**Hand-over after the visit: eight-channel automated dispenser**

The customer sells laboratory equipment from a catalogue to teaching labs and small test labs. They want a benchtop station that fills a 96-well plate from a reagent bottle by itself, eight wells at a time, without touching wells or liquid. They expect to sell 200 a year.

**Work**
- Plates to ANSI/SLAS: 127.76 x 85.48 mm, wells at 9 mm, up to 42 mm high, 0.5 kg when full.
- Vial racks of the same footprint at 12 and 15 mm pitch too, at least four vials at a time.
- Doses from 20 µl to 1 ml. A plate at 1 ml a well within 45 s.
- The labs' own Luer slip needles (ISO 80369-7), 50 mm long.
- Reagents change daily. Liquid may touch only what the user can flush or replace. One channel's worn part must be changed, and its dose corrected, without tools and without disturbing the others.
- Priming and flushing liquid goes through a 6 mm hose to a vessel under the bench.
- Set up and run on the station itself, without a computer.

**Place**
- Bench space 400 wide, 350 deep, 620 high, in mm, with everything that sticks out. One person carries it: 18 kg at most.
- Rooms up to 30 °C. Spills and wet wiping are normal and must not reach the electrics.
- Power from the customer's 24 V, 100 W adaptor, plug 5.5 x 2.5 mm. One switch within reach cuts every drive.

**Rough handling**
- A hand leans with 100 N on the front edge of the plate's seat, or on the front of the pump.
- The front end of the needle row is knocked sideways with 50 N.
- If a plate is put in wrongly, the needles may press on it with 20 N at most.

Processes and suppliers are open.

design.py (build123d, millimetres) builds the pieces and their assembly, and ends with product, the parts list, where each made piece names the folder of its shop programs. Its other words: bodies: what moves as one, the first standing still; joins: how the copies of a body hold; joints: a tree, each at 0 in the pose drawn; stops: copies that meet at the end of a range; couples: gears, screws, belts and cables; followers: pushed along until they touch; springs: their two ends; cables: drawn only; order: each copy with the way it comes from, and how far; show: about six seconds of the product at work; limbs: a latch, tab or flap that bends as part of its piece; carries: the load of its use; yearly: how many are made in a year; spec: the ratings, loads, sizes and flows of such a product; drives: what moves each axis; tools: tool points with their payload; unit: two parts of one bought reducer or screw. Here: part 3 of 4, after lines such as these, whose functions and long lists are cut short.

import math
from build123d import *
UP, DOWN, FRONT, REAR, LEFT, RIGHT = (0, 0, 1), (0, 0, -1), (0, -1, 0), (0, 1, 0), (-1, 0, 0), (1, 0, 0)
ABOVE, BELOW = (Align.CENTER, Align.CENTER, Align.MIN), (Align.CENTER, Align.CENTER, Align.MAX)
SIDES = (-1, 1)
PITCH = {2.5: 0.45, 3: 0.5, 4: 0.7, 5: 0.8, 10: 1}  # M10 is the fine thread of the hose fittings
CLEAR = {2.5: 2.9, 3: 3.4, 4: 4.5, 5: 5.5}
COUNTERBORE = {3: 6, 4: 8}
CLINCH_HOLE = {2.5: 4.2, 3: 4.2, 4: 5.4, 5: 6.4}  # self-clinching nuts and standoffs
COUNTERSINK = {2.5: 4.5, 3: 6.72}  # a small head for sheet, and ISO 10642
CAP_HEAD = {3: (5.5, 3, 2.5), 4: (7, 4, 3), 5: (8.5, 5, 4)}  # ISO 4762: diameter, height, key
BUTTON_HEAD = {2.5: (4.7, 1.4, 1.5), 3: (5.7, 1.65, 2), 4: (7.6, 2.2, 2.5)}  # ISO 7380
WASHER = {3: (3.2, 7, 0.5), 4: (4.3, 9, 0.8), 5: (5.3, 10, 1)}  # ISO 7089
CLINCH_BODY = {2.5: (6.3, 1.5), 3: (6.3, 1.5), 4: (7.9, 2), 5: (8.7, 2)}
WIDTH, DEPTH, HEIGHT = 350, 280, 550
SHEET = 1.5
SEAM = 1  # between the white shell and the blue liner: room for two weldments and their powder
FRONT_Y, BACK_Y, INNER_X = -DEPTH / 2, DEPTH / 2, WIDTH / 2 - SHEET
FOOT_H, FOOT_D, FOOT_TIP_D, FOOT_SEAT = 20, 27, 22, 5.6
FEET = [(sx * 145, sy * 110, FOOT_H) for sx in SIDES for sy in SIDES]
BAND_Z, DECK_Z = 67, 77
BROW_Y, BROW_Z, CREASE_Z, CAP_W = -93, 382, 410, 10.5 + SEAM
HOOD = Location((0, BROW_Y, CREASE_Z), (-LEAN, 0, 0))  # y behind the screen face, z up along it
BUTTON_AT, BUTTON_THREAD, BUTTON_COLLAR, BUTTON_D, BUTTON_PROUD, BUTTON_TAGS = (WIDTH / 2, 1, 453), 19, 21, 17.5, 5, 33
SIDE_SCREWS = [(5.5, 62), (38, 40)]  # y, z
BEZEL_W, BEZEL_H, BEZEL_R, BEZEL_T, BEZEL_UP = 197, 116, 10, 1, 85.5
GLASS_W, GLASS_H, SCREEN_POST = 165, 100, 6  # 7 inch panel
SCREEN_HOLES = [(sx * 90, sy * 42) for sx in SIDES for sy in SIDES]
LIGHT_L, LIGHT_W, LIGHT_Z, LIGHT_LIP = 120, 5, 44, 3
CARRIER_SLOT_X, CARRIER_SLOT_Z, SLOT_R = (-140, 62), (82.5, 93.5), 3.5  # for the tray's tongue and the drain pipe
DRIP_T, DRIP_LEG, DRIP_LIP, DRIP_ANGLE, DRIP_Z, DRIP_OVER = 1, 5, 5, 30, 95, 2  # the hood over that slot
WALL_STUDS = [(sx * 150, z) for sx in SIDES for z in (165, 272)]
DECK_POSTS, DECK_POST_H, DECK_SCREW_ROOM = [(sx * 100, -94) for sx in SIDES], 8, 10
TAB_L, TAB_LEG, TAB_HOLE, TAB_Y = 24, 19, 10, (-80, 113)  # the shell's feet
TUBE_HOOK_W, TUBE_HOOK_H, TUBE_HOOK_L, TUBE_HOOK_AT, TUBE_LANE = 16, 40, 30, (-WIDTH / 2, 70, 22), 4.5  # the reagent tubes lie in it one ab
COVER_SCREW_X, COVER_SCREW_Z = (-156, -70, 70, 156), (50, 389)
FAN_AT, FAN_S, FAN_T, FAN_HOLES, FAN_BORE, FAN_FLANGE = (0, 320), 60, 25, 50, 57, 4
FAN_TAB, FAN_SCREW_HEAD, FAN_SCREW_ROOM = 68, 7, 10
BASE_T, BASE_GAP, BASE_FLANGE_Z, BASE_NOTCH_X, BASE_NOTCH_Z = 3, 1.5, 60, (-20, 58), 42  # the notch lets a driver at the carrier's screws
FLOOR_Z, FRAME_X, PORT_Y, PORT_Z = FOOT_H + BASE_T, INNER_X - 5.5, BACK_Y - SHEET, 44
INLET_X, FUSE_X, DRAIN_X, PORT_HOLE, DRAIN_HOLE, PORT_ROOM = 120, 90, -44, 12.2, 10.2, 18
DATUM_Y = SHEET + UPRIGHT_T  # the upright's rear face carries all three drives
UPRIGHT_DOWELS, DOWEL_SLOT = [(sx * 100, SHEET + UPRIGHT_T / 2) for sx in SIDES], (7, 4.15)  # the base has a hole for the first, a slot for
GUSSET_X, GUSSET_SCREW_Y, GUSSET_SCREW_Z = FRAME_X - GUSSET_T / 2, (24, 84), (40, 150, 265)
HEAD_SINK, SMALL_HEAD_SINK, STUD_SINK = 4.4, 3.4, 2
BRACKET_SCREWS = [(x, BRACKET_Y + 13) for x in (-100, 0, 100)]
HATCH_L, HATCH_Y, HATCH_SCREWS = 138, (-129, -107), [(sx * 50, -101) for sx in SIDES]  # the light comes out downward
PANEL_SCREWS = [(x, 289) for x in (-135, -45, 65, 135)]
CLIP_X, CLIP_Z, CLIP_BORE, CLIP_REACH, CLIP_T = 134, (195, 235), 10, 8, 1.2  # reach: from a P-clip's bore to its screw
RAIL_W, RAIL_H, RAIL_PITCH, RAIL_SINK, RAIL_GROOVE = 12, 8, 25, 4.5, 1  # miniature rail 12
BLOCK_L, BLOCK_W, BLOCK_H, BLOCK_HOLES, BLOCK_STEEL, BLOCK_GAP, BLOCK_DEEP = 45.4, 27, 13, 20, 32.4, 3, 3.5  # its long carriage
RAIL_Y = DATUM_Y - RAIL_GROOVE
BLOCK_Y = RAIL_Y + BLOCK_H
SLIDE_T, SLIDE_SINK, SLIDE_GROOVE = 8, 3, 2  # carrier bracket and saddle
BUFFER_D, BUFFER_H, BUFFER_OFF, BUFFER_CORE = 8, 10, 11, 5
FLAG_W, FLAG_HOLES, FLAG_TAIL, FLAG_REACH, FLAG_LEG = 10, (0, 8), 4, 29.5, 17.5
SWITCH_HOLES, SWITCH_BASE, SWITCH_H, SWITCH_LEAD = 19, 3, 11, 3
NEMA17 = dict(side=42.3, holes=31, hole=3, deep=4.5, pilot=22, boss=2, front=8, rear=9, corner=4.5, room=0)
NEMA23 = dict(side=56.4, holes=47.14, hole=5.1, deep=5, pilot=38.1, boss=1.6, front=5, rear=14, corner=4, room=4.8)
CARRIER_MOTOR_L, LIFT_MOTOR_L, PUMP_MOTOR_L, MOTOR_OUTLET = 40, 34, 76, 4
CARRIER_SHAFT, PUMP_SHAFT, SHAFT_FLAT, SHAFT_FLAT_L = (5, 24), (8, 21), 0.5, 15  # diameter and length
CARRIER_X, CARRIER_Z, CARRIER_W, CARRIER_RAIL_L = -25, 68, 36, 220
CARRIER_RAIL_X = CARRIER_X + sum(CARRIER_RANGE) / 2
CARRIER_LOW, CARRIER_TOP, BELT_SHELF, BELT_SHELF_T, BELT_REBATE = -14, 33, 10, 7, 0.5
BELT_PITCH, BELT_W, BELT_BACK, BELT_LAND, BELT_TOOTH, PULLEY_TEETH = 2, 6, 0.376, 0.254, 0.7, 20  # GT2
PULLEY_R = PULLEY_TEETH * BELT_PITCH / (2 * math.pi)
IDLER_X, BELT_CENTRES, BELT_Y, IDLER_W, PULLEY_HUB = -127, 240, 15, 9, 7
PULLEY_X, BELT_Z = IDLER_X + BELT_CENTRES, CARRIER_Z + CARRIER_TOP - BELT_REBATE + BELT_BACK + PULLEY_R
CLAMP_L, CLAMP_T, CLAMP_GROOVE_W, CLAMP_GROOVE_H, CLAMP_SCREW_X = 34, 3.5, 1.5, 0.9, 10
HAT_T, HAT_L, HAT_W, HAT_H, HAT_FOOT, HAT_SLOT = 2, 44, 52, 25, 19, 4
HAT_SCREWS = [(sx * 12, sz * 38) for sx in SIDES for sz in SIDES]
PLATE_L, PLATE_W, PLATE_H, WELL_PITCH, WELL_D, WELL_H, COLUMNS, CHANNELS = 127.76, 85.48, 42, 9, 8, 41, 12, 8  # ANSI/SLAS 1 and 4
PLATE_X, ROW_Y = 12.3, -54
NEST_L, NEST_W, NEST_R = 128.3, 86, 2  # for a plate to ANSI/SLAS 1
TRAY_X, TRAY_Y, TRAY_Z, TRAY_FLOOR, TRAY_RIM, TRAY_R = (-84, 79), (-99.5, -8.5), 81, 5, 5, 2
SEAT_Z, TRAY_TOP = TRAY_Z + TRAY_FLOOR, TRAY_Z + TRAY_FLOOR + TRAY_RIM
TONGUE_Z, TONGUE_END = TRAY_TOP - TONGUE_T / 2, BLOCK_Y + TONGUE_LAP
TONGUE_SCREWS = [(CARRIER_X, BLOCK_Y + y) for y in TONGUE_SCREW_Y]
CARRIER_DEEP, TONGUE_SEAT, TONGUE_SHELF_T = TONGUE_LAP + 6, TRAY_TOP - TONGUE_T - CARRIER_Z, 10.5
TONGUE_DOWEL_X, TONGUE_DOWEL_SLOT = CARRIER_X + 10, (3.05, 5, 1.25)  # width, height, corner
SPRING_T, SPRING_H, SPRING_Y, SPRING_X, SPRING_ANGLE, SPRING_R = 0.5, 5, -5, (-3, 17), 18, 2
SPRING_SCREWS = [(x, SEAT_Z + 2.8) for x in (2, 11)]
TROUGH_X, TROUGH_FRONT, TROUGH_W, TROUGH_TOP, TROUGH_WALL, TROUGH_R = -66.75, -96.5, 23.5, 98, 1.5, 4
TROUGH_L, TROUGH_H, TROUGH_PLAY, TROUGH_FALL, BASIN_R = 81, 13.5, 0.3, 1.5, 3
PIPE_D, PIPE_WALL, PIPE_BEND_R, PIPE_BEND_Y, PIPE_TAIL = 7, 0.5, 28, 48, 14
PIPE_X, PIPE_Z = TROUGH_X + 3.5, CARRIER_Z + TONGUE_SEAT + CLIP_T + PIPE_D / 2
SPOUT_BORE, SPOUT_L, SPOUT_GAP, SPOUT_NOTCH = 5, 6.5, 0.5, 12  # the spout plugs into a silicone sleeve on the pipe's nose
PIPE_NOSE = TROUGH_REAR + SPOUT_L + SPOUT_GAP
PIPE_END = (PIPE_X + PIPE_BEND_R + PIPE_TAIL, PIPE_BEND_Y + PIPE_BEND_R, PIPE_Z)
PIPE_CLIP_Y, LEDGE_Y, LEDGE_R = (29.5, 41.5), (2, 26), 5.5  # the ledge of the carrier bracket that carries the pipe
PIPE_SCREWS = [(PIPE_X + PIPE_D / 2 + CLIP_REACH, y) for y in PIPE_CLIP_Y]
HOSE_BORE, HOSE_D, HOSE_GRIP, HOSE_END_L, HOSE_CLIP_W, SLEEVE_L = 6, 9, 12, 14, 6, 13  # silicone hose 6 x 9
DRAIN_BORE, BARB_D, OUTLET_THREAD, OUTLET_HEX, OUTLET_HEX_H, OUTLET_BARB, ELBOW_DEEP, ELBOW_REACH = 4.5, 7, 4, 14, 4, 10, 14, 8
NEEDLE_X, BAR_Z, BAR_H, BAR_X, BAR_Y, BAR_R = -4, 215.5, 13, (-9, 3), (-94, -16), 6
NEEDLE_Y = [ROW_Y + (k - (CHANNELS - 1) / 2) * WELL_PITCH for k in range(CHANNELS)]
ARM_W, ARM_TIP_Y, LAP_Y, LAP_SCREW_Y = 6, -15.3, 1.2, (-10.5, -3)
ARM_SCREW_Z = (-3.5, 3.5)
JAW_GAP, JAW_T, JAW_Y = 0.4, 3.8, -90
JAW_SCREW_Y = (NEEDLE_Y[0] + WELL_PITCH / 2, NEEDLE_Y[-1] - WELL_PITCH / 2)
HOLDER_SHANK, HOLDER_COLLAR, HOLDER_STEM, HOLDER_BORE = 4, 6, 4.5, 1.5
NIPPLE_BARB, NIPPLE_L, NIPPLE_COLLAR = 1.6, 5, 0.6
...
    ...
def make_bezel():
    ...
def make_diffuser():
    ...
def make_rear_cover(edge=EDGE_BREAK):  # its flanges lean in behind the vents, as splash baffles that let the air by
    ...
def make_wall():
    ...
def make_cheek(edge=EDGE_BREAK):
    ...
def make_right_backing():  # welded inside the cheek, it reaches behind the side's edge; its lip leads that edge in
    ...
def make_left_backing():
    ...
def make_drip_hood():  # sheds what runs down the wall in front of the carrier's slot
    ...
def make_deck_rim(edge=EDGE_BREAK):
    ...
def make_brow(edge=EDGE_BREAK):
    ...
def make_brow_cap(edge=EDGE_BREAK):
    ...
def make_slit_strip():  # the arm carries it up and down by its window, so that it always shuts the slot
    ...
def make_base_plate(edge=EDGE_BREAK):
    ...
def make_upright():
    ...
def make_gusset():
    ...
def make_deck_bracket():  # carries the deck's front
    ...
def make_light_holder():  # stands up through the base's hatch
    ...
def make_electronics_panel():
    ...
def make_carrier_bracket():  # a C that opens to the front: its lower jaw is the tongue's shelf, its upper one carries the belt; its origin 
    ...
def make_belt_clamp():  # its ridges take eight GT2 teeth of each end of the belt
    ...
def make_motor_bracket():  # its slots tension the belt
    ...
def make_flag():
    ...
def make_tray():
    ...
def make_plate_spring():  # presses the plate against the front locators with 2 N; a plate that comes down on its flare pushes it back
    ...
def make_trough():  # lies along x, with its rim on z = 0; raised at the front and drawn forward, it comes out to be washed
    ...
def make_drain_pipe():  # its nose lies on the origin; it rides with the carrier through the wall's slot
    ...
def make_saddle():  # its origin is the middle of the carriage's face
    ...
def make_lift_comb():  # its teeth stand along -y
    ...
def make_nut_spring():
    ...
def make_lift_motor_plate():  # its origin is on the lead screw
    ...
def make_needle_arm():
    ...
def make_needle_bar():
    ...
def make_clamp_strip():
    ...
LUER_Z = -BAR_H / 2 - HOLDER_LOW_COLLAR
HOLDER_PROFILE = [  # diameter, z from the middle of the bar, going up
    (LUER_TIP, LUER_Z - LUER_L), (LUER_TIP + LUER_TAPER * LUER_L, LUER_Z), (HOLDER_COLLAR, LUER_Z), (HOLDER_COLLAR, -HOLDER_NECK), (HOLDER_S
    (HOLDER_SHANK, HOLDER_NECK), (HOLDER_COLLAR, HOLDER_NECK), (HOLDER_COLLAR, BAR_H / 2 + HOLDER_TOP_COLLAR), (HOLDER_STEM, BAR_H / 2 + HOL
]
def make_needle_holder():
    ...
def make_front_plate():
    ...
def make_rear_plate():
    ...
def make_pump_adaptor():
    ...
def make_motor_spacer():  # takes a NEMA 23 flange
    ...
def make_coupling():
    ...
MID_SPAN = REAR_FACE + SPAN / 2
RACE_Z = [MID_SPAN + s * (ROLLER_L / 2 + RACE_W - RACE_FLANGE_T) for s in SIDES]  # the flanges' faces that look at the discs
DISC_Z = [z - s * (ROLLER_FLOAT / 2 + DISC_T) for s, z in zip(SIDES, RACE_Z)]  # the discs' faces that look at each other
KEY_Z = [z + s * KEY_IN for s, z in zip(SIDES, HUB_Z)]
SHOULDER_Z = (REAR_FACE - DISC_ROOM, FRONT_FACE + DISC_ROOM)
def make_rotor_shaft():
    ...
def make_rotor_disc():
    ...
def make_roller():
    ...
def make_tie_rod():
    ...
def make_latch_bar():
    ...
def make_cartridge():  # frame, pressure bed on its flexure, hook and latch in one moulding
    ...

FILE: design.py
def make_trim_wheel():  # each flat sets one gap; two sprung teeth click into the cartridge's notches and keep it, latched or not
    with BuildSketch() as rim:
        Circle(WHEEL_RIM_R)
    with BuildSketch() as lever:
        with Locations((LEVER_L / 2, 0)):
            RectangleRounded(LEVER_L, LEVER_W, 0.5)
        with Locations((LEVER_L, 0)):
            SlotOverall(2 * LEVER_GROOVE[1] + 0.2, LEVER_GROOVE[0], mode=Mode.SUBTRACT)
    with BuildSketch() as hollow:
        Circle(WHEEL_HOLLOW_R)
    with BuildSketch() as hub:
        Circle(WHEEL_HUB_R)
    with BuildSketch() as tongue:
        add(rounded(PAWL_X, (PAWL_Y[0] - 2 * RIM, PAWL_Y[1]), 0.8))
    with BuildSketch() as window:
        Circle(WHEEL_HOLLOW_R - 0.2)
        with Locations((PAWL_X[0] - PAWL_SLOT, PAWL_Y[0])):
            Rectangle(WHEEL_R, 2 * WHEEL_R, align=(Align.MIN, Align.MIN), mode=Mode.INTERSECT)
        add(tongue.sketch, mode=Mode.SUBTRACT)
    with BuildPart() as tooth:
        with BuildSketch():
            Rectangle(TOOTH_L, NOTCH_W)
        extrude(amount=NOTCH_H, taper=90 - NOTCH_FLANK)
    with BuildPart() as wheel:
        drafted(rim.sketch, 0, -WHEEL_T)
        drafted(lever.sketch, 0, -WHEEL_T)
        with Locations(*[Rot(0, 0, -k * WHEEL_STEP_ANGLE) * Pos(0, -WHEEL_R - k * WHEEL_STEP) * Rot(DRAFT, 0, 0) for k in WHEEL_FLATS]):
            Box(WHEEL_R, RIM, 3 * WHEEL_T, align=(Align.CENTER, Align.MAX, Align.CENTER), mode=Mode.SUBTRACT)
        drafted(hollow.sketch, -WHEEL_T, WHEEL_T - WHEEL_WEB, Mode.SUBTRACT)
        drafted(hub.sketch, -WHEEL_WEB, WHEEL_WEB - WHEEL_HUB)
        for turn in (0, 180):
            drafted(Rot(0, 0, turn) * window.sketch, -WHEEL_WEB, WHEEL_WEB, Mode.SUBTRACT)
        with PolarLocations(NOTCH_R, 2, start_angle=NOTCH_ANGLE):
            add(tooth.part)
        bore(PIVOT_D + PIVOT_PLAY, WHEEL_T)
    return wheel.part


# ---------------------------------------------------------------- boards


def circuit_board(length, width, holes):
    with BuildPart() as board:
        with BuildSketch():
            RectangleRounded(length, width, BOARD_R)
            with Locations(*holes):
                Circle(BOARD_HOLE / 2, mode=Mode.SUBTRACT)
        extrude(amount=PCB_T)
    return board.part


def make_main_board():
    with BuildPart() as board:
        add(circuit_board(BOARD_L, BOARD_W, BOARD_HOLES))
        with on(UP, PCB_T, [(x + (k - (ways - 1) / 2) * VH["pitch"], y) for family, ways, x, y in SOCKETS.values() if family is VH for k in range(ways)]):
            bore(VH_PIN_HOLE, PCB_T)
    return board.part


def make_light_board():
    return circuit_board(LAMP_L, LAMP_W, LAMP_HOLES)


# ---------------------------------------------------------------- bought fasteners


def hexagon(flats, height, mode=Mode.ADD):
    """Stands on the current place, or is sunk into it."""
    with BuildSketch() as six:
        RegularPolygon(flats / 2, 6, major_radius=False)
    add(extrude(six.sketch, amount=height, mode=Mode.PRIVATE), mode=mode)


def revolved(profile):
    with BuildPart() as piece:
        revolve(turned(profile), Axis.Z)
    return piece.part


def ring(bore_d, outside, height):
    return revolved([(bore_d, 0), (outside, 0), (outside, height), (bore_d, height)])


def socket_screw(m, length, head, key):
    tip = 0.6 * PITCH[m]
    with BuildPart() as screw:
        revolve(turned([(0, -length), (m - 2 * tip, -length), (m, tip - length), *head, (0, head[-1][1])]), Axis.Z)
        with Locations((0, 0, head[-1][1])):
            hexagon(key, -0.4 * m, Mode.SUBTRACT)
    return screw.part


def make_cap_screw(m, length):
    d, h, key = CAP_HEAD[m]
    return socket_screw(m, length, [(m, 0), (d, 0), (d, 0.9 * h), (0.9 * d, h)], key)


def make_button_screw(m, length):
    d, h, key = BUTTON_HEAD[m]
    return socket_screw(m, length, [(m, 0), (d, 0), (d, 0.15 * h), (0.9 * d, 0.4 * h), (0.5 * d, h)], key)


def make_countersunk_screw(m, length, key):
    return socket_screw(m, length, [(m, (m - COUNTERSINK[m]) / 2), (COUNTERSINK[m], 0)], key)


def make_fan_screw():  # cuts its own thread in the fan's holes
    return socket_screw(5, 10, [(5, 0), (FAN_SCREW_HEAD, 0), (FAN_SCREW_HEAD, 1), (FAN_SCREW_HEAD - 1, 1.5)], 2.5)


def make_set_screw():
    return socket_screw(4, 5, [(4, 0)], 2)


def make_thumb_screw(length):
    with BuildPart() as screw:
        revolve(turned([(0, -length), (2.4, -length), (3, 0.3 - length), (3, 0), (12, 0), (12, 2.5), (0, 2.5)]), Axis.Z)
        with PolarLocations(6, 24):
            Box(0.6, 0.6, 2.5, rotation=(0, 0, 45), align=ABOVE, mode=Mode.SUBTRACT)
    return screw.part


def make_nut(m, flats, height):
    with BuildPart() as nut:
        hexagon(flats, height)
        Cylinder(m / 2, height, align=ABOVE, mode=Mode.SUBTRACT)
    return nut.part


def make_dowel(d, length):
    c = d / 10
    return revolved([(0, 0), (d - 2 * c, 0), (d, c), (d, length - c), (d - 2 * c, length), (0, length)])


def make_clinch_nut(m):
    d, h = CLINCH_BODY[m]
    return revolved([(m, -0.9), (CLINCH_HOLE[m], -0.9), (CLINCH_HOLE[m], 0), (d, 0), (d, h), (m, h)])


def make_push_on_washer():  # its rim lies on z = 0; its sprung teeth bite 0.15 into the pivot, and are drawn as one cone
    return revolved([(PIVOT_D - 0.3, -1.3), (5.5, -0.25), (11.5, -0.25), (11.5, 0), (5.3, 0), (PIVOT_D - 0.3, -0.9)])


def make_weld_stud():
    return revolved([(0, 0), (5.5, 0), (5.5, 1), (3.5, 1), (3.5, 2), (4, 2), (4, 15.6), (3.2, 16), (0, 16)])


def make_weld_post(m, length):
    return revolved([(0, 0), (m + 3.5, 0), (m + 3.5, 0.8), (m + 2, 0.8), (m + 2, length), (m, length), (m, 0.8), (0, 0.8)])


def make_screen_post():  # its stud looks down
    with BuildPart() as post:
        hexagon(5, SCREEN_POST)
        Cylinder(2.5 / 2, SCREEN_POST, align=BELOW)
        with Locations((0, 0, SCREEN_POST)):
            bore(2.5, 4.5)
    return post.part


def make_foot():
    return revolved([(5.3, 0), (FOOT_D, 0), (FOOT_TIP_D, 1.5 - FOOT_H), (FOOT_TIP_D - 3, -FOOT_H), (11, -FOOT_H), (11, -FOOT_SEAT), (5.3, -FOOT_SEAT)])


def make_p_clip(d):
    r, screw = d / 2 + CLIP_T, d / 2 + CLIP_REACH
    with BuildPart() as clip:
        with BuildSketch(Plane.XZ):
            Rectangle(screw + 5, 2 * CLIP_T, align=(Align.MIN, Align.MIN))
            with Locations((0, r)):
                Circle(r)
                Circle(r - CLIP_T, mode=Mode.SUBTRACT)
        extrude(amount=5, both=True)
        with Locations((screw, 0, 2 * CLIP_T)):
            bore(4.4, 2 * CLIP_T)
    return clip.part


# ---------------------------------------------------------------- bought guides and drives


def rail_section(play):
    w, waist, h = RAIL_W / 2 + play, RAIL_W / 2 - 1 + play, RAIL_H
    side = [(w, 0), (w, 0.45 * h), (waist, 0.58 * h), (waist, 0.68 * h), (w, 0.8 * h), (w, h + play)]
    return Plane.YZ * outline(side + [(-y, z) for y, z in side[::-1]])


def make_rail(length):
    with BuildPart() as rail:
        extrude(rail_section(0), amount=length / 2, both=True)
        with on(UP, RAIL_H, [(s, 0) for s in rail_holes(length)]):
            bore(3.5, RAIL_H)
            bore(COUNTERBORE[3], RAIL_SINK)
    return rail.part


def make_carriage():
    with BuildPart() as carriage:
        with Locations((0, 0, BLOCK_GAP)):
            Box(BLOCK_STEEL, BLOCK_W, BLOCK_H - BLOCK_GAP, align=ABOVE)
            Box(BLOCK_L, BLOCK_W - 0.8, BLOCK_H - BLOCK_GAP - 0.5, align=ABOVE)
        extrude(rail_section(0.05), amount=BLOCK_L, both=True, mode=Mode.SUBTRACT)
        with on(UP, BLOCK_H, square(BLOCK_HOLES)):
            bore(3, BLOCK_DEEP)
    return carriage.part


def motor_section(frame, room):
    with BuildSketch() as section:
        Rectangle(frame["side"], frame["side"])
        chamfer(section.vertices(), frame["corner"])
        if room:  # for the heads of the flange screws
            with PolarLocations(frame["holes"] / math.sqrt(2) + room, 4, start_angle=45):
                SlotCenterToCenter(2 * room, 2 * room, mode=Mode.SUBTRACT)
    return section.sketch


def motor_outlet(frame, length):
    """Where a motor's leads leave it."""
    return 0, -frame["side"] / 2 - MOTOR_OUTLET, frame["rear"] / 2 - length


def make_motor_caps(frame, length, shaft):
    with BuildPart() as caps:
        extrude(motor_section(frame, 0), amount=-frame["front"])
        extrude(Pos(0, 0, -length) * motor_section(frame, frame["room"]), amount=frame["rear"])
        Cylinder(frame["pilot"] / 2, frame["boss"], align=ABOVE)
        with Locations((0, 0, frame["boss"])):
            bore(shaft + 0.1, frame["boss"] + frame["front"] - 1)
        with Locations(*square(frame["holes"])):
            bore(frame["hole"], frame["deep"])
        with Locations(motor_outlet(frame, length)):
            Box(10, MOTOR_OUTLET, 5, align=(Align.CENTER, Align.MIN, Align.CENTER))
    return caps.part


def make_motor_stator(frame, length):
    with BuildPart() as stator:
        extrude(Pos(0, 0, -frame["front"]) * motor_section(frame, frame["room"]), amount=frame["front"] + frame["rear"] - length)
    return stator.part

def make_motor_shaft(frame, d, length, flat=SHAFT_FLAT):
    root = 1.05 - frame["front"]
    with BuildPart() as shaft:
        revolve(turned([(0, root), (d, root), (d, length - 0.4), (d - 0.8, length), (0, length)]), Axis.Z)
        if flat:
            block((-d, d), (d / 2 - flat, d), (length - SHAFT_FLAT_L, length), Mode.SUBTRACT)
    return shaft.part


def make_lead_nut():  # its flange stands on z = 0
    with BuildPart() as nut:
        low, high = NUT_FLANGE_T + NUT_STUB - NUT_L, NUT_FLANGE_T + NUT_STUB
        revolve(turned([(8.1, low), (NUT_BARREL, low), (NUT_BARREL, 0), (NUT_FLANGE, 0), (NUT_FLANGE, NUT_FLANGE_T), (NUT_BARREL, NUT_FLANGE_T), (NUT_BARREL, high), (8.1, high)]), Axis.Z)
        with on(UP, NUT_FLANGE_T, NUT_PATTERN):
            bore(3.5, NUT_FLANGE_T)
    return nut.part


def toothed_rim(middle, flange_d, flange_t):
    """Twenty GT2 teeth, 7 wide between two flanges."""
    r = PULLEY_R - BELT_LAND
    with BuildSketch() as teeth:
        Circle(r)
        with PolarLocations(r, PULLEY_TEETH):
            Polygon((0.3, 0.75), (-0.75, 0.45), (-0.75, -0.45), (0.3, -0.75), align=None, mode=Mode.SUBTRACT)
    extrude(Pos(0, 0, middle) * teeth.sketch, amount=3.5, both=True)
    with Locations(*[(0, 0, middle + s * (7 + flange_t) / 2) for s in SIDES]):
        Cylinder(flange_d / 2, flange_t)


def make_pulley():
    with BuildPart() as pulley:
        Cylinder(8, PULLEY_HUB, align=ABOVE)
        toothed_rim(PULLEY_HUB + IDLER_W / 2, 16, 1)
        Cylinder(CARRIER_SHAFT[0] / 2, PULLEY_HUB + IDLER_W, align=ABOVE, mode=Mode.SUBTRACT)
        with Locations(at((8, 0, PULLEY_HUB / 2), RIGHT), at((0, 8, PULLEY_HUB / 2), REAR)):
            bore(3, 8)
    return pulley.part


def make_idler_wheel():
    with BuildPart() as wheel:
        toothed_rim(IDLER_W / 2, 18, 0.8)
        Cylinder(4.03, IDLER_W, align=ABOVE, mode=Mode.SUBTRACT)
    return wheel.part


def belt_point(s, out):
    """The point that lies s along the loop from the idler's top, and so far outside the pitch line."""
    half = BELT_CENTRES + math.pi * PULLEY_R
    turn, s = (1, s) if s < half else (-1, s - half)
    angle = max(s - BELT_CENTRES, 0) / PULLEY_R
    return turn * (min(s, BELT_CENTRES) - BELT_CENTRES / 2 + (PULLEY_R + out) * math.sin(angle)), turn * (PULLEY_R + out) * math.cos(angle)


def make_belt():  # its ends meet under the clamp
    count = BELT_CENTRES * 2 // BELT_PITCH + PULLEY_TEETH
    tooth = [(-0.65, 0), (-0.35, BELT_TOOTH), (0.35, BELT_TOOTH), (0.65, 0)]
    with BuildPart() as belt:
        with BuildSketch():
            SlotCenterToCenter(BELT_CENTRES, 2 * (PULLEY_R + BELT_BACK))
            Polygon(*[belt_point((k + 0.5) * BELT_PITCH + s, -BELT_LAND - depth) for k in range(count) for s, depth in tooth][::-1], align=None, mode=Mode.SUBTRACT)
        extrude(amount=BELT_W / 2, both=True)
    return belt.part


def make_home_switch():  # the flag passes along y
    with BuildPart() as switch:
        with BuildSketch():
            SlotCenterToCenter(SWITCH_HOLES, 6)
            with Locations(*[(s * SWITCH_HOLES / 2, 0) for s in SIDES]):
                Circle(1.6, mode=Mode.SUBTRACT)
        extrude(amount=SWITCH_BASE)
        with Locations(*[(s * 4.5, 0) for s in SIDES]):
            Box(4, 6, SWITCH_H, align=ABOVE)
    return switch.part


def make_roller_race():  # the outer ring of a roller's bearing; its flange lies under z = 0
    return revolved([(6.4, -RACE_FLANGE_T), (RACE_FLANGE_D, -RACE_FLANGE_T), (RACE_FLANGE_D, 0), (RACE_D, 0), (RACE_D, RACE_W - RACE_FLANGE_T), (6.4, RACE_W - RACE_FLANGE_T)])


def make_seal():
    with BuildPart() as seal:
        Torus((SEAL_D + SEAL_CORD) / 2, SEAL_CORD / 2)
    return seal.part


# ---------------------------------------------------------------- bought wetted parts


def make_pump_tube():  # with the two stoppers that hold it in its cartridge
    x, y = TUBE_OUT
    crest = (TUBE_R * BED_SIN, TUBE_R * BED_COS)
    with BuildPart() as tube:
        with BuildLine() as path:
            Line((-STOPPER_X[1], y), (-x, y))
            TangentArc((-x, y), (-crest[0], crest[1]), tangent=(1, 0))
            ThreePointArc((-crest[0], crest[1]), (0, TUBE_R), crest)
            TangentArc(crest, (x, y), tangent=(BED_COS, -BED_SIN))
            Line((x, y), (STOPPER_X[1], y))
        with BuildSketch(Plane((-STOPPER_X[1], y, 0), x_dir=UP, z_dir=RIGHT)):
            Ellipse(TUBE_D / 2, TUBE_H / 2)
            Circle(TUBE_BORE / 2, mode=Mode.SUBTRACT)
        sweep(path=path.line)
        with Locations(at((STOPPER_X[0], y, 0), RIGHT), at((-STOPPER_X[0], y, 0), LEFT)):
            add(ring(TUBE_D - 0.5, STOPPER_D, STOPPER_X[1] - STOPPER_X[0]))
    return tube.part


def make_needle_hub():  # female Luer cone; its mouth lies on z = 0
    mouth, deep = LUER_MOUTH, LUER_L + 1
    return revolved([(mouth, 0), (6, 0), (5.4, -11), (3.8, -12), (3.4, -HUB_L), (CANNULA_D, -HUB_L), (CANNULA_D, -deep - 2), (mouth - LUER_TAPER * deep, -deep)])


def make_cannula():
    inside, top = CANNULA_D - 2 * CANNULA_WALL, CANNULA_L + 5
    return revolved([(JET_D, 0), (JET_D + 2 * CANNULA_WALL, 0), (CANNULA_D, JET_L), (CANNULA_D, top), (inside, top), (inside, JET_L)])


def make_tube_nipple():  # its collar stands on z = 0; one barb bites into the holder, the other holds the tube
    end = [(HOLDER_BORE - 0.02, 0), (HOLDER_BORE - 0.02, NIPPLE_L - 2.5), (NIPPLE_BARB, NIPPLE_L - 2.5), (NIPPLE_BARB, NIPPLE_L - 1.5), (TUBE_BORE + 0.3, NIPPLE_L), (TUBE_BORE, NIPPLE_L)]
    return revolved([*[(d, -z) for d, z in end[::-1]], (TUBE_D, 0), (TUBE_D, NIPPLE_COLLAR), *[(d, NIPPLE_COLLAR + z) for d, z in end]])


def make_well_plate():
    with BuildPart() as plate:
        with BuildSketch():
            RectangleRounded(PLATE_L, PLATE_W, NEST_R + 0.5)
        extrude(amount=PLATE_H)
        with Locations((0, 0, PLATE_H)):
            with GridLocations(WELL_PITCH, WELL_PITCH, COLUMNS, CHANNELS):
                bore(WELL_D, WELL_H)
            with GridLocations(WELL_PITCH, PLATE_W, COLUMNS + 1, 2), Locations((0, 0, -2)):
                Box(0.8, 0.6, PLATE_H - TRAY_RIM - 3, align=BELOW, mode=Mode.SUBTRACT)
            with GridLocations(PLATE_L, WELL_PITCH, 2, CHANNELS + 1), Locations((0, 0, -2)):
                Box(0.6, 0.8, PLATE_H - TRAY_RIM - 3, align=BELOW, mode=Mode.SUBTRACT)
    return plate.part


def barb(root, length):
    """Diameter and z along a tail for the hose, with two barbs."""
    neck = HOSE_BORE + 0.2
    return [*[(d, root + k * length) for k, d in ((0, neck), (0.55, neck), (0.55, BARB_D), (0.75, neck), (0.75, BARB_D))], (HOSE_BORE - 0.4, root + length), (0, root + length)]


def make_drain_outlet():  # one moulding, so no thread is wetted; its inner tail looks along x
    with BuildPart() as outlet:
        revolve(turned([(0, -ELBOW_DEEP - HOSE_D / 2), (HOSE_D, -ELBOW_DEEP - HOSE_D / 2), (HOSE_D, -BASE_T), (10, -BASE_T), (10, OUTLET_THREAD), *barb(OUTLET_THREAD, OUTLET_BARB)]), Axis.Z)
        with Locations((0, 0, -BASE_T)):
            hexagon(OUTLET_HEX, -OUTLET_HEX_H)
        with on(RIGHT, 0, [(0, -ELBOW_DEEP)]):
            add(revolved([(0, 0), (HOSE_D - 1, 0), (HOSE_D - 1, ELBOW_REACH - 0.5), (HOSE_BORE + 0.2, ELBOW_REACH - 0.5), *barb(ELBOW_REACH, HOSE_GRIP)]))
            Cylinder(DRAIN_BORE / 2, ELBOW_REACH + HOSE_GRIP, align=ABOVE, mode=Mode.SUBTRACT)
        with Locations((0, 0, OUTLET_THREAD + OUTLET_BARB)):
            bore(DRAIN_BORE + 0.2, OUTLET_THREAD + OUTLET_BARB + ELBOW_DEEP + DRAIN_BORE / 2 + 0.2)
    return outlet.part


def make_hose_clip():
    with BuildPart() as clip:
        Cylinder(HOSE_D / 2 + 0.5, HOSE_CLIP_W, align=ABOVE)
        with PolarLocations(HOSE_D / 2 + 2, 2, start_angle=-25, angular_range=100):
            Box(4.6, 0.7, HOSE_CLIP_W, align=ABOVE)
        Cylinder(HOSE_D / 2 - 0.2, HOSE_CLIP_W, align=ABOVE, mode=Mode.SUBTRACT)
    return clip.part


# ---------------------------------------------------------------- bought electrics


def make_screen_glass():
    with BuildPart() as glass:
        Box(GLASS_W, GLASS_H, SHEET + SCREEN_POST, align=BELOW)
    return glass.part


def make_screen_board():
    back = -SHEET - SCREEN_POST
    with BuildPart() as board:
        add(Pos(0, 0, back - PCB_T) * circuit_board(2 * SCREEN_HOLES[-1][0] + 10, GLASS_H, SCREEN_HOLES))
        with Locations((0, 0, back - PCB_T)):
            Box(70, 40, 3, align=BELOW)
    return board.part


def make_button_body():
    with BuildPart() as body:
        revolve(turned([(0, -26), (16, -26), (16, -15), (BUTTON_THREAD, -15), (BUTTON_THREAD, 0), (BUTTON_COLLAR, 0), (BUTTON_COLLAR - 1.5, 0.8), (BUTTON_D + 0.1, 0.8), (BUTTON_D + 0.1, -4.5), (0, -4.5)]), Axis.Z)
        with Locations(*[(s * 4, 0, -26) for s in SIDES]):
            Box(0.5, 2.8, BUTTON_TAGS - 26, align=BELOW)
    return body.part


def make_button_cap():
    with BuildPart() as cap:
        with Locations((0, 0, -2)):
            Cylinder(BUTTON_D / 2, BUTTON_PROUD + 2, align=ABOVE)
        fillet(cap.edges().sort_by(Axis.Z)[-1], 1)
    return cap.part


def make_power_inlet():
    with BuildPart() as inlet:
        revolve(turned([(0, -14), (12, -14), (12, 0), (13.8, 0), (13.8, 2), (6.3, 2), (6.3, -8), (2.45, -8), (2.45, 1), (0, 1)]), Axis.Z)
        with Locations((0, 0, -14), (4, 0, -14)):
            Box(0.4, 2.2, INLET_TAGS - 14, align=BELOW)
    return inlet.part


def make_fuse_holder():
    with BuildPart() as holder:
        revolve(turned([(0, -28), (10.5, -28), (10.5, -12), (12, -12), (12, 0), (15, 0), (15, 2), (11, 2), (11, 5), (0, 5)]), Axis.Z)
        with Locations((0, 0, 5)):
            Box(11, 1.2, 1.5, align=BELOW, mode=Mode.SUBTRACT)
        with Locations(*[(s * 3, 0, -28) for s in SIDES]):
            Box(0.5, 2.8, FUSE_TAGS - 28, align=BELOW)
    return holder.part


def make_fan_frame():
    with BuildPart() as frame:
        with BuildSketch(Plane.XY, Plane.XY.offset(FAN_T - FAN_FLANGE)):
            RectangleRounded(FAN_S, FAN_S, 4)
            with Locations(*square(FAN_HOLES)):
                Circle(4.3 / 2, mode=Mode.SUBTRACT)
        extrude(amount=FAN_FLANGE)
        Cylinder(FAN_S / 2 - 0.2, FAN_T, align=ABOVE)
        Cylinder(FAN_BORE / 2, FAN_T, align=ABOVE, mode=Mode.SUBTRACT)
        Cylinder(15.5, 3, align=ABOVE)
        with PolarLocations(22, 3):
            Box(14, 3.8, 3, align=ABOVE)
        Cylinder(1.5, FAN_T / 2, align=ABOVE)
    return frame.part


def make_fan_rotor():
    with BuildPart() as rotor:
        with Locations((0, 0, FAN_T / 2 + 1.5)):
            with PolarLocations(20.5, 7):
                Box(12.5, 20, 1, rotation=(50, 0, 0))
            Cylinder(15.5, FAN_T - 4.1)
        Cylinder(1.53, FAN_T / 2 + 0.05, align=ABOVE, mode=Mode.SUBTRACT)
    return rotor.part


def make_pump_driver():  # its two terminal plugs look toward -y
    with BuildPart() as driver:
        Box(DRIVER_L, DRIVER_W, DRIVER_FOOT, align=ABOVE)
        with on(UP, DRIVER_FOOT, [(s * DRIVER_HOLES / 2, 0) for s in SIDES]):
            bore(CLEAR[4], DRIVER_FOOT)
        Box(DRIVER_HOLES - 10, DRIVER_W, DRIVER_H, align=ABOVE)
        with Locations((0, 0, DRIVER_H)), GridLocations(8, 1, 11, 1):
            Box(4, DRIVER_W, 6, align=BELOW, mode=Mode.SUBTRACT)
        with Locations(*[(x, -(DRIVER_W + DRIVER_PLUG_L) / 2, DRIVER_PLUG_Y) for x in DRIVER_PLUGS]):
            Box(31, DRIVER_PLUG_L, 12)
    return driver.part


def connector_length(family, ways):
    return (ways - 1) * family["pitch"] + family["ends"]


def make_socket(family, ways):
    long, deep, high = connector_length(family, ways), family["deep"], family["high"]
    with BuildPart() as socket:
        Box(long, deep, high, align=ABOVE)
        with Locations((0, 0, high)):
            Box(long - 1.6, deep - 1.6, high - 2, align=BELOW, mode=Mode.SUBTRACT)
        with Locations((0, deep / 2, high)):
            Box(1.5, 2, high - 3, align=BELOW, mode=Mode.SUBTRACT)  # keyway
    return socket.part


def make_plug(family, ways):
    long, deep, high = connector_length(family, ways), family["deep"], family["high"]
    with BuildPart() as plug:
        with Locations((0, 0, 2)):
            Box(long - 1.6, deep - 1.6, high - 2 + PLUG_PROUD, align=ABOVE)
        with Locations((0, deep / 2 - 0.8, 3)):
            Box(1.3, 1.4, high - 3 + PLUG_PROUD, align=ABOVE)  # key
    return plug.part


# ---------------------------------------------------------------- places

SCREEN = HOOD * at((0, 0, BEZEL_UP), FRONT, RIGHT)
CARRIER = Pos(CARRIER_X, BLOCK_Y, CARRIER_Z)
SADDLE = Pos(LIFT_X, BLOCK_Y, BAR_Z)
BAR = Pos(0, 0, BAR_Z)
SLIDE_BACK = BLOCK_Y + SLIDE_T
TIP_Z = BAR_Z + LUER_Z - HUB_GAP - HUB_L - CANNULA_L
CARRIER_MOTOR = at((PULLEY_X, DATUM_Y + HAT_H, BELT_Z), FRONT, LEFT)
PULLEY = CARRIER_MOTOR * Pos(0, 0, DATUM_Y + HAT_H - BELT_Y - IDLER_W / 2 - PULLEY_HUB) * Rot(0, 0, 180 / PULLEY_TEETH)
IDLER = at((IDLER_X, BELT_Y - IDLER_W / 2, BELT_Z), REAR, RIGHT) * Rot(0, 0, 180 / PULLEY_TEETH)
LIFT_MOTOR = at((LIFT_X, LIFT_SCREW_Y, LIFT_PLATE_Z + LIFT_PLATE_T), DOWN, RIGHT)
PUMP_MOTOR = PUMP * Pos(0, 0, -DATUM_Y - SPACER_T)
BEARINGS = [PUMP * Pos(0, 0, z) for z in (SHOULDER_Z[0] - BEARING_W, SHOULDER_Z[1])]
BUTTON = at(BUTTON_AT, RIGHT, REAR)
INLET, FUSE, DRAIN = [at((x, PORT_Y, PORT_Z), REAR, RIGHT) for x in (INLET_X, FUSE_X, DRAIN_X)]
GUIDES = [(LIFT_X + s * NUT_HOLES / 2, LIFT_SCREW_Y) for s in SIDES]
FAN = at((FAN_AT[0], PORT_Y - SHEET - FAN_T, FAN_AT[1]), REAR, RIGHT)  # it blows into the housing, so that no aerosol is drawn in from the work area
DRIVER = at((DRIVER_AT[0], DATUM_Y + SHEET, DRIVER_AT[1]), REAR, LEFT)
HOME_SWITCHES = [at((CARRIER_SWITCH[0], DATUM_Y, CARRIER_SWITCH[1]), REAR, UP), at((LIFT_SWITCH[0], DATUM_Y, LIFT_SWITCH[1]), REAR, RIGHT)]
FLAG, COMB = at((CARRIER_X, SLIDE_BACK, CARRIER_Z), REAR, DOWN), at((LIFT_X, SLIDE_BACK, BAR_Z), REAR, RIGHT)
HOSE_ENDS = [at(p, RIGHT, UP) for p in ((PIPE_END[0] - HOSE_GRIP, *PIPE_END[1:]), (DRAIN_X + ELBOW_REACH, PORT_Y - ELBOW_DEEP, PORT_Z))]
CONNECTORS = {name: (family, ways, BOARD * Pos(x, y, PCB_T)) for name, (family, ways, x, y) in SOCKETS.items()}
CONNECTORS["light board"] = (XH, 2, LAMP * at((*LAMP_SOCKET, 0), DOWN, RIGHT))
CONNECTORS["screen board"] = (XH, 4, SCREEN * at((55, -30, -SHEET - SCREEN_POST - PCB_T), DOWN, RIGHT))


def connectors(family, ways):
    return [name for name, kind in CONNECTORS.items() if kind[:2] == (family, ways)]


def pump_places(z, points, way=UP):
    return [PUMP * place for place in places(way, z, points)]


if __name__ == "__main__":
    cheek, gusset, shell_foot, disc = make_cheek(), make_gusset(), make_shell_foot(), make_rotor_disc()
    holder, roller, tie_rod, cartridge, trim_wheel = make_needle_holder(), make_roller(), make_tie_rod(), make_cartridge(), make_trim_wheel()
    foot, weld_stud, cable_clip, carriage, home_switch = make_foot(), make_weld_stud(), make_p_clip(CLIP_BORE), make_carriage(), make_home_switch()
    pump_tube, needle_hub, cannula, roller_race = make_pump_tube(), make_needle_hub(), make_cannula(), make_roller_race()
    cap = {size: make_cap_screw(*size) for size in ((3, 6), (3, 8), (3, 12), (3, 16), (3, GUIDE_L), (4, 8), (4, 12), (4, 16), (5, 12), (5, 16), (5, 30))}
    button = {size: make_button_screw(*size) for size in ((2.5, 5), (3, 5), (3, 6), (4, 8), (4, 10), (4, 12))}
    nut, washer, clinch = make_nut(4, 7, 3.2), ring(*WASHER[4]), {m: make_clinch_nut(m) for m in CLINCH_BODY}
    dowel, standoff = {d: make_dowel(d, 10) for d in (3, 4)}, ring(3, CLINCH_HOLE[3], STANDOFF_L)
    assembly = Compound(children=[
        # frame
        Pos() * make_base_plate(),  # Base plate-1
        *[Pos(p) * foot for p in FEET],  # Foot
        *[p * clinch[5] for p in places(UP, FLOOR_Z, [p[:2] for p in FEET])],  # Foot nut
        *[p * cap[5, 12] for p in places(DOWN, FOOT_H - FOOT_SEAT, [p[:2] for p in FEET])],  # Foot screw
        Pos() * make_upright(),  # Upright-1
        *[p * dowel[4] for p in places(UP, FOOT_H, UPRIGHT_DOWELS)],  # Upright dowel
        *[Pos(s * GUSSET_X, 0, 0) * gusset for s in SIDES],  # Gusset
        *[p * button[4, 12] for p in places(DOWN, FOOT_H, BASE_SCREWS)],  # Base screw
        *[p * cap[4, 12] for p in places(FRONT, SHEET + HEAD_SINK, GUSSET_SCREWS)],  # Gusset screw
        Pos() * make_deck_bracket(),  # Deck bracket-1
        *[p * button[3, 5] for p in places(UP, FLOOR_Z + SHEET, BRACKET_SCREWS)],  # Bracket screw
        Pos() * make_light_holder(),  # Light holder-1
        *[p * button[3, 5] for p in places(DOWN, FOOT_H - SHEET, HATCH_SCREWS)],  # Hatch screw
        # white shell
        Plane.YZ.offset(INNER_X).location * make_right_side(),  # Right side-1
        Plane.YZ.offset(-WIDTH / 2).location * make_left_side(),  # Left side-1
        HOOD * make_screen_panel(),  # Screen panel-1
        Pos() * make_roof(),  # Roof-1
        Pos(0, FRONT_Y, FOOT_H) * make_front_band(),  # Front band-1
        *[Location((s * INNER_X, y, FLOOR_Z), (0, 0, 90 - s * 90)) * shell_foot for s in SIDES for y in TAB_Y],  # Shell foot
        *[p * clinch[4] for p in places(UP, FLOOR_Z + SHEET, TAB_SCREWS)],  # Shell nut
        *[p * button[4, 8] for p in places(DOWN, FOOT_H, TAB_SCREWS)],  # Shell screw
        Pos(TUBE_HOOK_AT) * make_tube_hook(),  # Tube hook-1
        *[p * button[2.5, 5] for p in places(LEFT, -WIDTH / 2, SIDE_SCREWS) + places(RIGHT, WIDTH / 2, SIDE_SCREWS)],  # Side screw
        at((0, PORT_Y, COVER_SCREW_Z[1]), FRONT, RIGHT) * make_cover_strip(),  # Cover strip-1
        *[p * clinch[3] for p in places(FRONT, PORT_Y - SHEET, [(x, COVER_SCREW_Z[1]) for x in COVER_SCREW_X])],  # Cover nut
        *[p * make_seam_strip() for p in (at((0, FRONT_Y + SHEET, BAND_Z), REAR, RIGHT), HOOD * at((0, SHEET, CAP_W), REAR, RIGHT))],  # Seam strip
        SCREEN * make_bezel(),  # Bezel-1
        SCREEN * make_screen_glass(),  # Screen glass-1
        SCREEN * make_screen_board(),  # Screen board-1
        *[SCREEN * p * make_screen_post() for p in places(UP, -SHEET - SCREEN_POST, SCREEN_HOLES)],  # Screen post
        *[SCREEN * p * make_nut(2.5, 5, 2) for p in places(DOWN, -SHEET - SCREEN_POST - PCB_T, SCREEN_HOLES)],  # Screen nut
        *[SCREEN * p * make_countersunk_screw(2.5, 5, 1.5) for p in places(UP, 0, SCREEN_HOLES)],  # Screen screw
        BUTTON * make_button_body(),  # Button body-1
        BUTTON * make_button_cap(),  # Button cap-1
        BUTTON * Pos(0, 0, -SHEET - 3) * make_nut(BUTTON_THREAD, 22, 3),  # Button nut-1
        at((0, FRONT_Y + SHEET, LIGHT_Z), FRONT, RIGHT) * make_diffuser(),  # Diffuser-1
        # blue liner and rear cover
        Pos() * make_wall(),  # Wall-1
        *[Plane.YZ.offset(x).location * cheek for x in (-WIDTH / 2, INNER_X)],  # Cheek
        Pos(0, FRONT_Y, BAND_Z + SEAM) * make_deck_rim(),  # Deck rim-1
        Pos(0, BROW_Y, CREASE_Z) * make_brow(),  # Brow-1
        HOOD * make_brow_cap(),  # Brow cap-1
        Plane.YZ.offset(INNER_X).location * make_right_backing(),  # Right backing-1
        Plane.YZ.offset(-INNER_X).location * make_left_backing(),  # Left backing-1
        *[p * clinch[2.5] for p in places(RIGHT, SHEET - INNER_X, SIDE_SCREWS) + places(LEFT, INNER_X - SHEET, SIDE_SCREWS)],  # Side nut
        Pos(sum(CARRIER_SLOT_X) / 2, 0, DRIP_Z) * make_drip_hood(),  # Drip hood-1
        *[p * weld_stud for p in places(REAR, SHEET, WALL_STUDS)],  # Wall stud
        *[p * washer for p in places(REAR, DATUM_Y, WALL_STUDS)],  # Wall washer
        *[p * nut for p in places(REAR, DATUM_Y + WASHER[4][2], WALL_STUDS)],  # Wall nut
        *[p * make_weld_post(4, DECK_POST_H) for p in places(DOWN, DECK_Z - SHEET, DECK_POSTS)],  # Deck post
        *[p * button[4, 8] for p in places(DOWN, DECK_Z - 2 * SHEET - DECK_POST_H, DECK_POSTS)],  # Deck screw
        Pos() * make_rear_cover(),  # Rear cover-1
        *[p * button[3, 6] for p in places(REAR, BACK_Y, [(x, z) for x in COVER_SCREW_X for z in COVER_SCREW_Z])],  # Cover screw
        FAN * make_fan_frame(),  # Fan frame-1
        FAN * make_fan_rotor(),  # Fan rotor-1
        *[p * make_fan_screw() for p in places(REAR, PORT_Y, FAN_SCREWS)],  # Fan screw
        # guides
        at((CARRIER_RAIL_X, RAIL_Y, CARRIER_Z), REAR, RIGHT) * make_rail(CARRIER_RAIL_L),  # Carrier rail-1
        at((CARRIER_X, RAIL_Y, CARRIER_Z), REAR, RIGHT) * carriage,  # Carrier carriage-1
        at((LIFT_X, RAIL_Y, LIFT_RAIL_Z), REAR, UP) * make_rail(LIFT_RAIL_L),  # Lift rail-1
        at((LIFT_X, RAIL_Y, BAR_Z), REAR, UP) * carriage,  # Lift carriage-1
        *[p * cap[3, 8] for p in places(REAR, RAIL_Y + RAIL_H - RAIL_SINK, RAIL_SCREWS)],  # Rail screw
        *[p * ring(3.2, BUFFER_CORE, BUFFER_H) for p in places(REAR, DATUM_Y, BUFFERS)],  # Buffer core
        *[p * ring(BUFFER_CORE, BUFFER_D, BUFFER_H) for p in places(REAR, DATUM_Y, BUFFERS)],  # Buffer
        *[p * cap[3, 16] for p in places(REAR, DATUM_Y + BUFFER_H, BUFFERS)],  # Buffer screw
        *[p * home_switch for p in HOME_SWITCHES],  # Home switch
        *[p * cap[3, 8] for p in places(REAR, DATUM_Y + SWITCH_BASE, SWITCH_SCREWS)],  # Switch screw
        FLAG * make_flag(),  # Flag-1
        COMB * make_lift_comb(),  # Lift comb-1
        *[p * Pos(x, 0, t) * cap[3, 8] for p, holes, t in ((FLAG, FLAG_HOLES, SHEET), (COMB, COMB_HOLES, COMB_T)) for x in holes],  # Flag screw
        *[slide * p * cap[3, 8] for slide in (CARRIER, SADDLE) for p in places(REAR, SLIDE_T - SLIDE_SINK, square(BLOCK_HOLES))],  # Carriage screw
        # plate carrier
        CARRIER * make_carrier_bracket(),  # Carrier bracket-1
        CARRIER * Pos(0, 0, CARRIER_TOP) * make_belt_clamp(),  # Belt clamp-1
        *[CARRIER * Pos(s * CLAMP_SCREW_X, SLIDE_T / 2, CARRIER_TOP + CLAMP_T) * cap[3, 8] for s in SIDES],  # Clamp screw
        at((IDLER_X + BELT_CENTRES / 2, BELT_Y, BELT_Z), FRONT, RIGHT) * make_belt(),  # Belt-1
        IDLER * Pos(0, 0, -WASHER[5][2]) * ring(*WASHER[5]),  # Idler washer-1
        IDLER * ring(5, 8, IDLER_W),  # Idler sleeve-1
        IDLER * make_idler_wheel(),  # Idler wheel-1
        IDLER * Pos(0, 0, IDLER_W) * cap[5, 16],  # Idler screw-1
        at((PULLEY_X, DATUM_Y, BELT_Z), REAR, RIGHT) * make_motor_bracket(),  # Motor bracket-1
        *[p * washer for p in places(REAR, DATUM_Y + HAT_T, [(PULLEY_X + x, BELT_Z + z) for x, z in HAT_SCREWS])],  # Tension washer
        *[p * button[4, 10] for p in places(REAR, DATUM_Y + HAT_T + WASHER[4][2], [(PULLEY_X + x, BELT_Z + z) for x, z in HAT_SCREWS])],  # Tension screw
        CARRIER_MOTOR * make_motor_caps(NEMA17, CARRIER_MOTOR_L, CARRIER_SHAFT[0]),  # Carrier motor caps-1
        CARRIER_MOTOR * make_motor_stator(NEMA17, CARRIER_MOTOR_L),  # Carrier motor stator-1
        CARRIER_MOTOR * Rot(0, 0, 180 / PULLEY_TEETH) * make_motor_shaft(NEMA17, *CARRIER_SHAFT),  # Carrier motor shaft-1

        *[CARRIER_MOTOR * Pos(x, y, HAT_T) * cap[3, 6] for x, y in square(NEMA17["holes"])],  # Carrier motor screw
        PULLEY * make_pulley(),  # Pulley-1
        *[PULLEY * at(p, way) * socket_screw(3, 5, [(3, 0)], 1.5) for p, way in (((7.5, 0, PULLEY_HUB / 2), RIGHT), ((0, 7.5 - SHAFT_FLAT, PULLEY_HUB / 2), REAR))],  # Pulley screw
        Pos() * make_tray(),  # Tray-1
        at((TONGUE_DOWEL_X, TONGUE_END - 5, TONGUE_Z), REAR) * dowel[3],  # Tray dowel-1
        *[p * cap[4, 16] for p in places(UP, TRAY_TOP, TONGUE_SCREWS)],  # Tray screw
        Pos(0, 0, SPRING_SCREWS[0][1]) * make_plate_spring(),  # Plate spring-1
        *[p * button[2.5, 5] for p in places(REAR, SPRING_Y + SPRING_T, SPRING_SCREWS)],  # Spring screw
        Pos(PLATE_X, ROW_Y, SEAT_Z) * make_well_plate(),  # Well plate-1
        # waste
        at((TROUGH_X, TROUGH_FRONT + TROUGH_L / 2, TROUGH_TOP), UP, FRONT) * make_trough(),  # Trough-1
        at((PIPE_X, PIPE_NOSE - (SPOUT_GAP + SLEEVE_L) / 2, PIPE_Z), REAR) * ring(HOSE_BORE, HOSE_D, SLEEVE_L),  # Trough sleeve-1
        Pos(PIPE_X, PIPE_NOSE, PIPE_Z) * make_drain_pipe(),  # Drain pipe-1
        *[Pos(PIPE_X, y, CARRIER_Z + TONGUE_SEAT) * make_p_clip(PIPE_D) for y in PIPE_CLIP_Y],  # Pipe clip
        *[p * button[4, 10] for p in places(UP, CARRIER_Z + TONGUE_SEAT + 2 * CLIP_T, PIPE_SCREWS)],  # Pipe screw
        *[p * ring(HOSE_BORE, HOSE_D, HOSE_END_L) for p in HOSE_ENDS],  # Drain hose
        *[p * Pos(0, 0, 1) * make_hose_clip() for p in HOSE_ENDS],  # Hose clip
        DRAIN * make_drain_outlet(),  # Drain outlet-1
        DRAIN * make_nut(10, 13, 3),  # Outlet nut-1
        # needle stage
        SADDLE * make_saddle(),  # Saddle-1
        Pos(LIFT_X, LIFT_SCREW_Y, LIFT_PLATE_Z) * make_lift_motor_plate(),  # Lift motor plate-1
        *[p * cap[4, 12] for p in places(FRONT, SHEET + HEAD_SINK, LIFT_PLATE_SCREWS)],  # Lift plate screw
        LIFT_MOTOR * make_motor_caps(NEMA17, LIFT_MOTOR_L, 8),  # Lift motor caps-1
        LIFT_MOTOR * make_motor_stator(NEMA17, LIFT_MOTOR_L),  # Lift motor stator-1
        LIFT_MOTOR * make_motor_shaft(NEMA17, 8, LIFT_SCREW_L, flat=0),  # Lead screw-1
        Pos(LIFT_X, LIFT_SCREW_Y, BAR_Z + SHELF_Z[0] - NUT_FLANGE_T) * make_lead_nut(),  # Lead nut-1
        *[LIFT_MOTOR * Pos(x, y, LIFT_PLATE_T - MOTOR_SINK) * cap[3, 8] for x, y in square(NEMA17["holes"])],  # Lift motor screw
        *[p * cap[3, GUIDE_L] for p in places(DOWN, BAR_Z + SHELF_Z[1] - GUIDE_L, GUIDES)],  # Lead nut screw
        *[p * ring(*WASHER[3]) for p in places(DOWN, BAR_Z + GUIDE_SEAT, GUIDES)],  # Spring washer
        *[p * make_nut_spring() for p in places(UP, BAR_Z + GUIDE_SEAT, GUIDES)],  # Nut spring
        BAR * make_needle_arm(),  # Needle arm-1
        at((0, SHEET + (SLIT_ROOM + SLIT_T) / 2, BAR_Z), FRONT, RIGHT) * make_slit_strip(),  # Slit strip-1
        *[BAR * p * cap[3, 12] for p in places(REAR, SLIDE_BACK, [(0, z) for z in ARM_SCREW_Z])],  # Arm screw
        BAR * make_needle_bar(),  # Needle bar-1
        *[BAR * p * make_countersunk_screw(3, 6, 2) for p in places(LEFT, -ARM_W / 2, [(y, 0) for y in LAP_SCREW_Y])],  # Lap screw
        BAR * make_clamp_strip(),  # Clamp strip-1
        *[BAR * p * make_thumb_screw(8) for p in places(LEFT, NEEDLE_X - JAW_GAP / 2 - JAW_T, [(y, 0) for y in JAW_SCREW_Y])],  # Thumb screw
        *[Pos(NEEDLE_X, y, BAR_Z) * holder for y in NEEDLE_Y],  # Needle holder
        *[Pos(NEEDLE_X, y, BAR_Z + HOLDER_PROFILE[-1][1]) * make_tube_nipple() for y in NEEDLE_Y],  # Tube nipple
        *[Pos(NEEDLE_X, y, BAR_Z + LUER_Z - HUB_GAP) * needle_hub for y in NEEDLE_Y],  # Needle hub
        *[Pos(NEEDLE_X, y, TIP_Z) * cannula for y in NEEDLE_Y],  # Cannula
        # pump
        PUMP_MOTOR * Rot(0, 0, 180) * make_motor_caps(NEMA23, PUMP_MOTOR_L, PUMP_SHAFT[0]),  # Pump motor caps-1
        PUMP_MOTOR * make_motor_stator(NEMA23, PUMP_MOTOR_L),  # Pump motor stator-1
        PUMP_MOTOR * make_motor_shaft(NEMA23, *PUMP_SHAFT),  # Pump motor shaft-1
        PUMP * Pos(0, 0, -DATUM_Y) * make_motor_spacer(),  # Motor spacer-1
        *[PUMP_MOTOR * p * cap[5, 30] for p in places(DOWN, -NEMA23["front"], square(NEMA23["holes"]))],  # Pump motor screw
        PUMP * Pos(0, 0, COUPLING_Z) * make_coupling(),  # Coupling-1
        *[PUMP * at((0, PUMP_SHAFT[0] / 2 - SHAFT_FLAT + 5, COUPLING_Z - z), REAR) * make_set_screw() for z in COUPLING_SCREWS],  # Coupling screw
        PUMP * make_pump_adaptor(),  # Pump adaptor-1
        PUMP * Pos(0, 0, SEAL_GROOVE[1] / 2) * make_seal(),  # Adaptor seal-1
        *[p * cap[4, 16] for p in pump_places(-DATUM_Y, ADAPTOR_SCREWS, DOWN)],  # Adaptor screw
        *[p * dowel[4] for p in pump_places(ADAPTOR_T - 5, REAR_PLATE_DOWELS)],  # Adaptor dowel
        PUMP * Pos(0, 0, REAR_FACE) * make_rear_plate(),  # Pump rear plate-1
        PUMP * Pos(0, 0, FRONT_FACE) * make_front_plate(),  # Pump front plate-1
        *[p * revolved([(4, 0), (4, -INSERT_L), (INSERT_D, -INSERT_L), (INSERT_D, 0)]) for p in pump_places(FRONT_FACE, RODS, DOWN)],  # Rod insert
        *[p * tie_rod for p in pump_places(0, RODS)],  # Tie rod
        *[p * cap[3, 12] for p in pump_places(SMALL_HEAD_SINK, RODS, DOWN)],  # Rod screw
        *[p * cap[3, 12] for p in pump_places(REAR_FACE - SMALL_HEAD_SINK, REAR_PLATE_SCREWS)],  # Rear plate screw
        PUMP * Pos(*LATCH_AT, MID_SPAN) * make_latch_bar(),  # Latch bar-1
        *[PUMP * at((END_OUTLINE[-1][0] - 1, LATCH_AT[1], MID_SPAN + s * (SPAN / 2 + LATCH_PIN)), RIGHT) * socket_screw(3, 10, [(3, 0)], 1.5) for s in SIDES],  # Latch screw
        *[p * ring(13, BEARING_OD, BEARING_W) for p in BEARINGS],  # Bearing outer ring
        *[p * ring(BEARING_D, 12.9, BEARING_W) for p in BEARINGS],  # Bearing inner ring
        PUMP * make_rotor_shaft(),  # Rotor shaft-1
        *[PUMP * at((0, 0, z), way, RIGHT) * disc for z, way in zip(DISC_Z, (UP, DOWN))],  # Rotor disc
        *[PUMP * at((-KEY_L / 2, 0, z), RIGHT) * make_dowel(KEY_D, KEY_L) for z in KEY_Z],  # Disc pin
        *[p * roller for p in pump_places(MID_SPAN, ROLLER_AT)],  # Roller
        *[p * roller_race for z, way in zip(RACE_Z, (UP, DOWN)) for p in pump_places(z, ROLLER_AT, way)],  # Roller outer ring
        *[p * Pos(0, 0, -RACE_FLANGE_T) * ring(JOURNAL_D, 6.3, RACE_W) for z, way in zip(RACE_Z, (UP, DOWN)) for p in pump_places(z, ROLLER_AT, way)],  # Roller inner ring
        *[PUMP * Pos(0, 0, z) * cartridge for z in CARTRIDGE_Z],  # Cartridge
        *[PUMP * Pos(*WHEEL_AT, z - WEB) * trim_wheel for z in CARTRIDGE_Z],  # Trim wheel
        *[PUMP * Pos(*WHEEL_AT, z - WEB - WHEEL_HUB) * make_push_on_washer() for z in CARTRIDGE_Z],  # Wheel retainer
        *[PUMP * Pos(0, 0, z - TUBE_DEEP) * pump_tube for z in CARTRIDGE_Z],  # Pump tube
        # electrics
        Pos() * make_electronics_panel(),  # Electronics panel-1
        *[p * button[4, 8] for p in places(REAR, DATUM_Y + SHEET, PANEL_SCREWS)],  # Panel screw
        *[p * clinch[4] for p in places(FRONT, DATUM_Y, DRIVER_SCREWS)],  # Driver nut
        DRIVER * make_pump_driver(),  # Pump driver-1
        *[p * cap[4, 8] for p in places(REAR, DATUM_Y + SHEET + DRIVER_FOOT, DRIVER_SCREWS)],  # Driver screw
        BOARD * make_main_board(),  # Main board-1
        LAMP * make_light_board(),  # Light board-1
        *[board * Pos(*p, -STANDOFF_L) * standoff for board, holes in ((BOARD, BOARD_HOLES), (LAMP, LAMP_HOLES)) for p in holes],  # Standoff
        *[board * Pos(*p, PCB_T) * button[3, 6] for board, holes in ((BOARD, BOARD_HOLES), (LAMP, LAMP_HOLES)) for p in holes],  # Board screw
        *[CONNECTORS[name][2] * make_socket(XH, 2) for name in connectors(XH, 2)],  # XH2 socket
        *[CONNECTORS[name][2] * make_plug(XH, 2) for name in connectors(XH, 2)],  # XH2 plug
        *[CONNECTORS[name][2] * make_socket(XH, 3) for name in connectors(XH, 3)],  # XH3 socket
        *[CONNECTORS[name][2] * make_plug(XH, 3) for name in connectors(XH, 3)],  # XH3 plug
        *[CONNECTORS[name][2] * make_socket(XH, 4) for name in connectors(XH, 4)],  # XH4 socket
        *[CONNECTORS[name][2] * make_plug(XH, 4) for name in connectors(XH, 4)],  # XH4 plug
        *[CONNECTORS[name][2] * make_socket(VH, 2) for name in connectors(VH, 2)],  # VH2 socket
        *[CONNECTORS[name][2] * make_plug(VH, 2) for name in connectors(VH, 2)],  # VH2 plug
        *[CONNECTORS[name][2] * make_socket(VH, 3) for name in connectors(VH, 3)],  # VH3 socket
        *[CONNECTORS[name][2] * make_plug(VH, 3) for name in connectors(VH, 3)],  # VH3 plug
        *[CONNECTORS[name][2] * make_socket(VH, 4) for name in connectors(VH, 4)],  # VH4 socket
        *[CONNECTORS[name][2] * make_plug(VH, 4) for name in connectors(VH, 4)],  # VH4 plug
        INLET * make_power_inlet(),  # Power inlet-1
        INLET * Pos(0, 0, -BASE_T - 3) * make_nut(12, 14, 3),  # Inlet nut-1
        FUSE * make_fuse_holder(),  # Fuse holder-1
        FUSE * Pos(0, 0, -BASE_T - 3) * make_nut(12, 14, 3),  # Fuse nut-1
        *[at((CLIP_X, DATUM_Y, z), REAR, RIGHT) * cable_clip for z in CLIP_Z],  # Cable clip
        *[p * button[4, 8] for p in places(REAR, DATUM_Y + 2 * CLIP_T, CLIP_SCREWS)],  # Clip screw
    ])
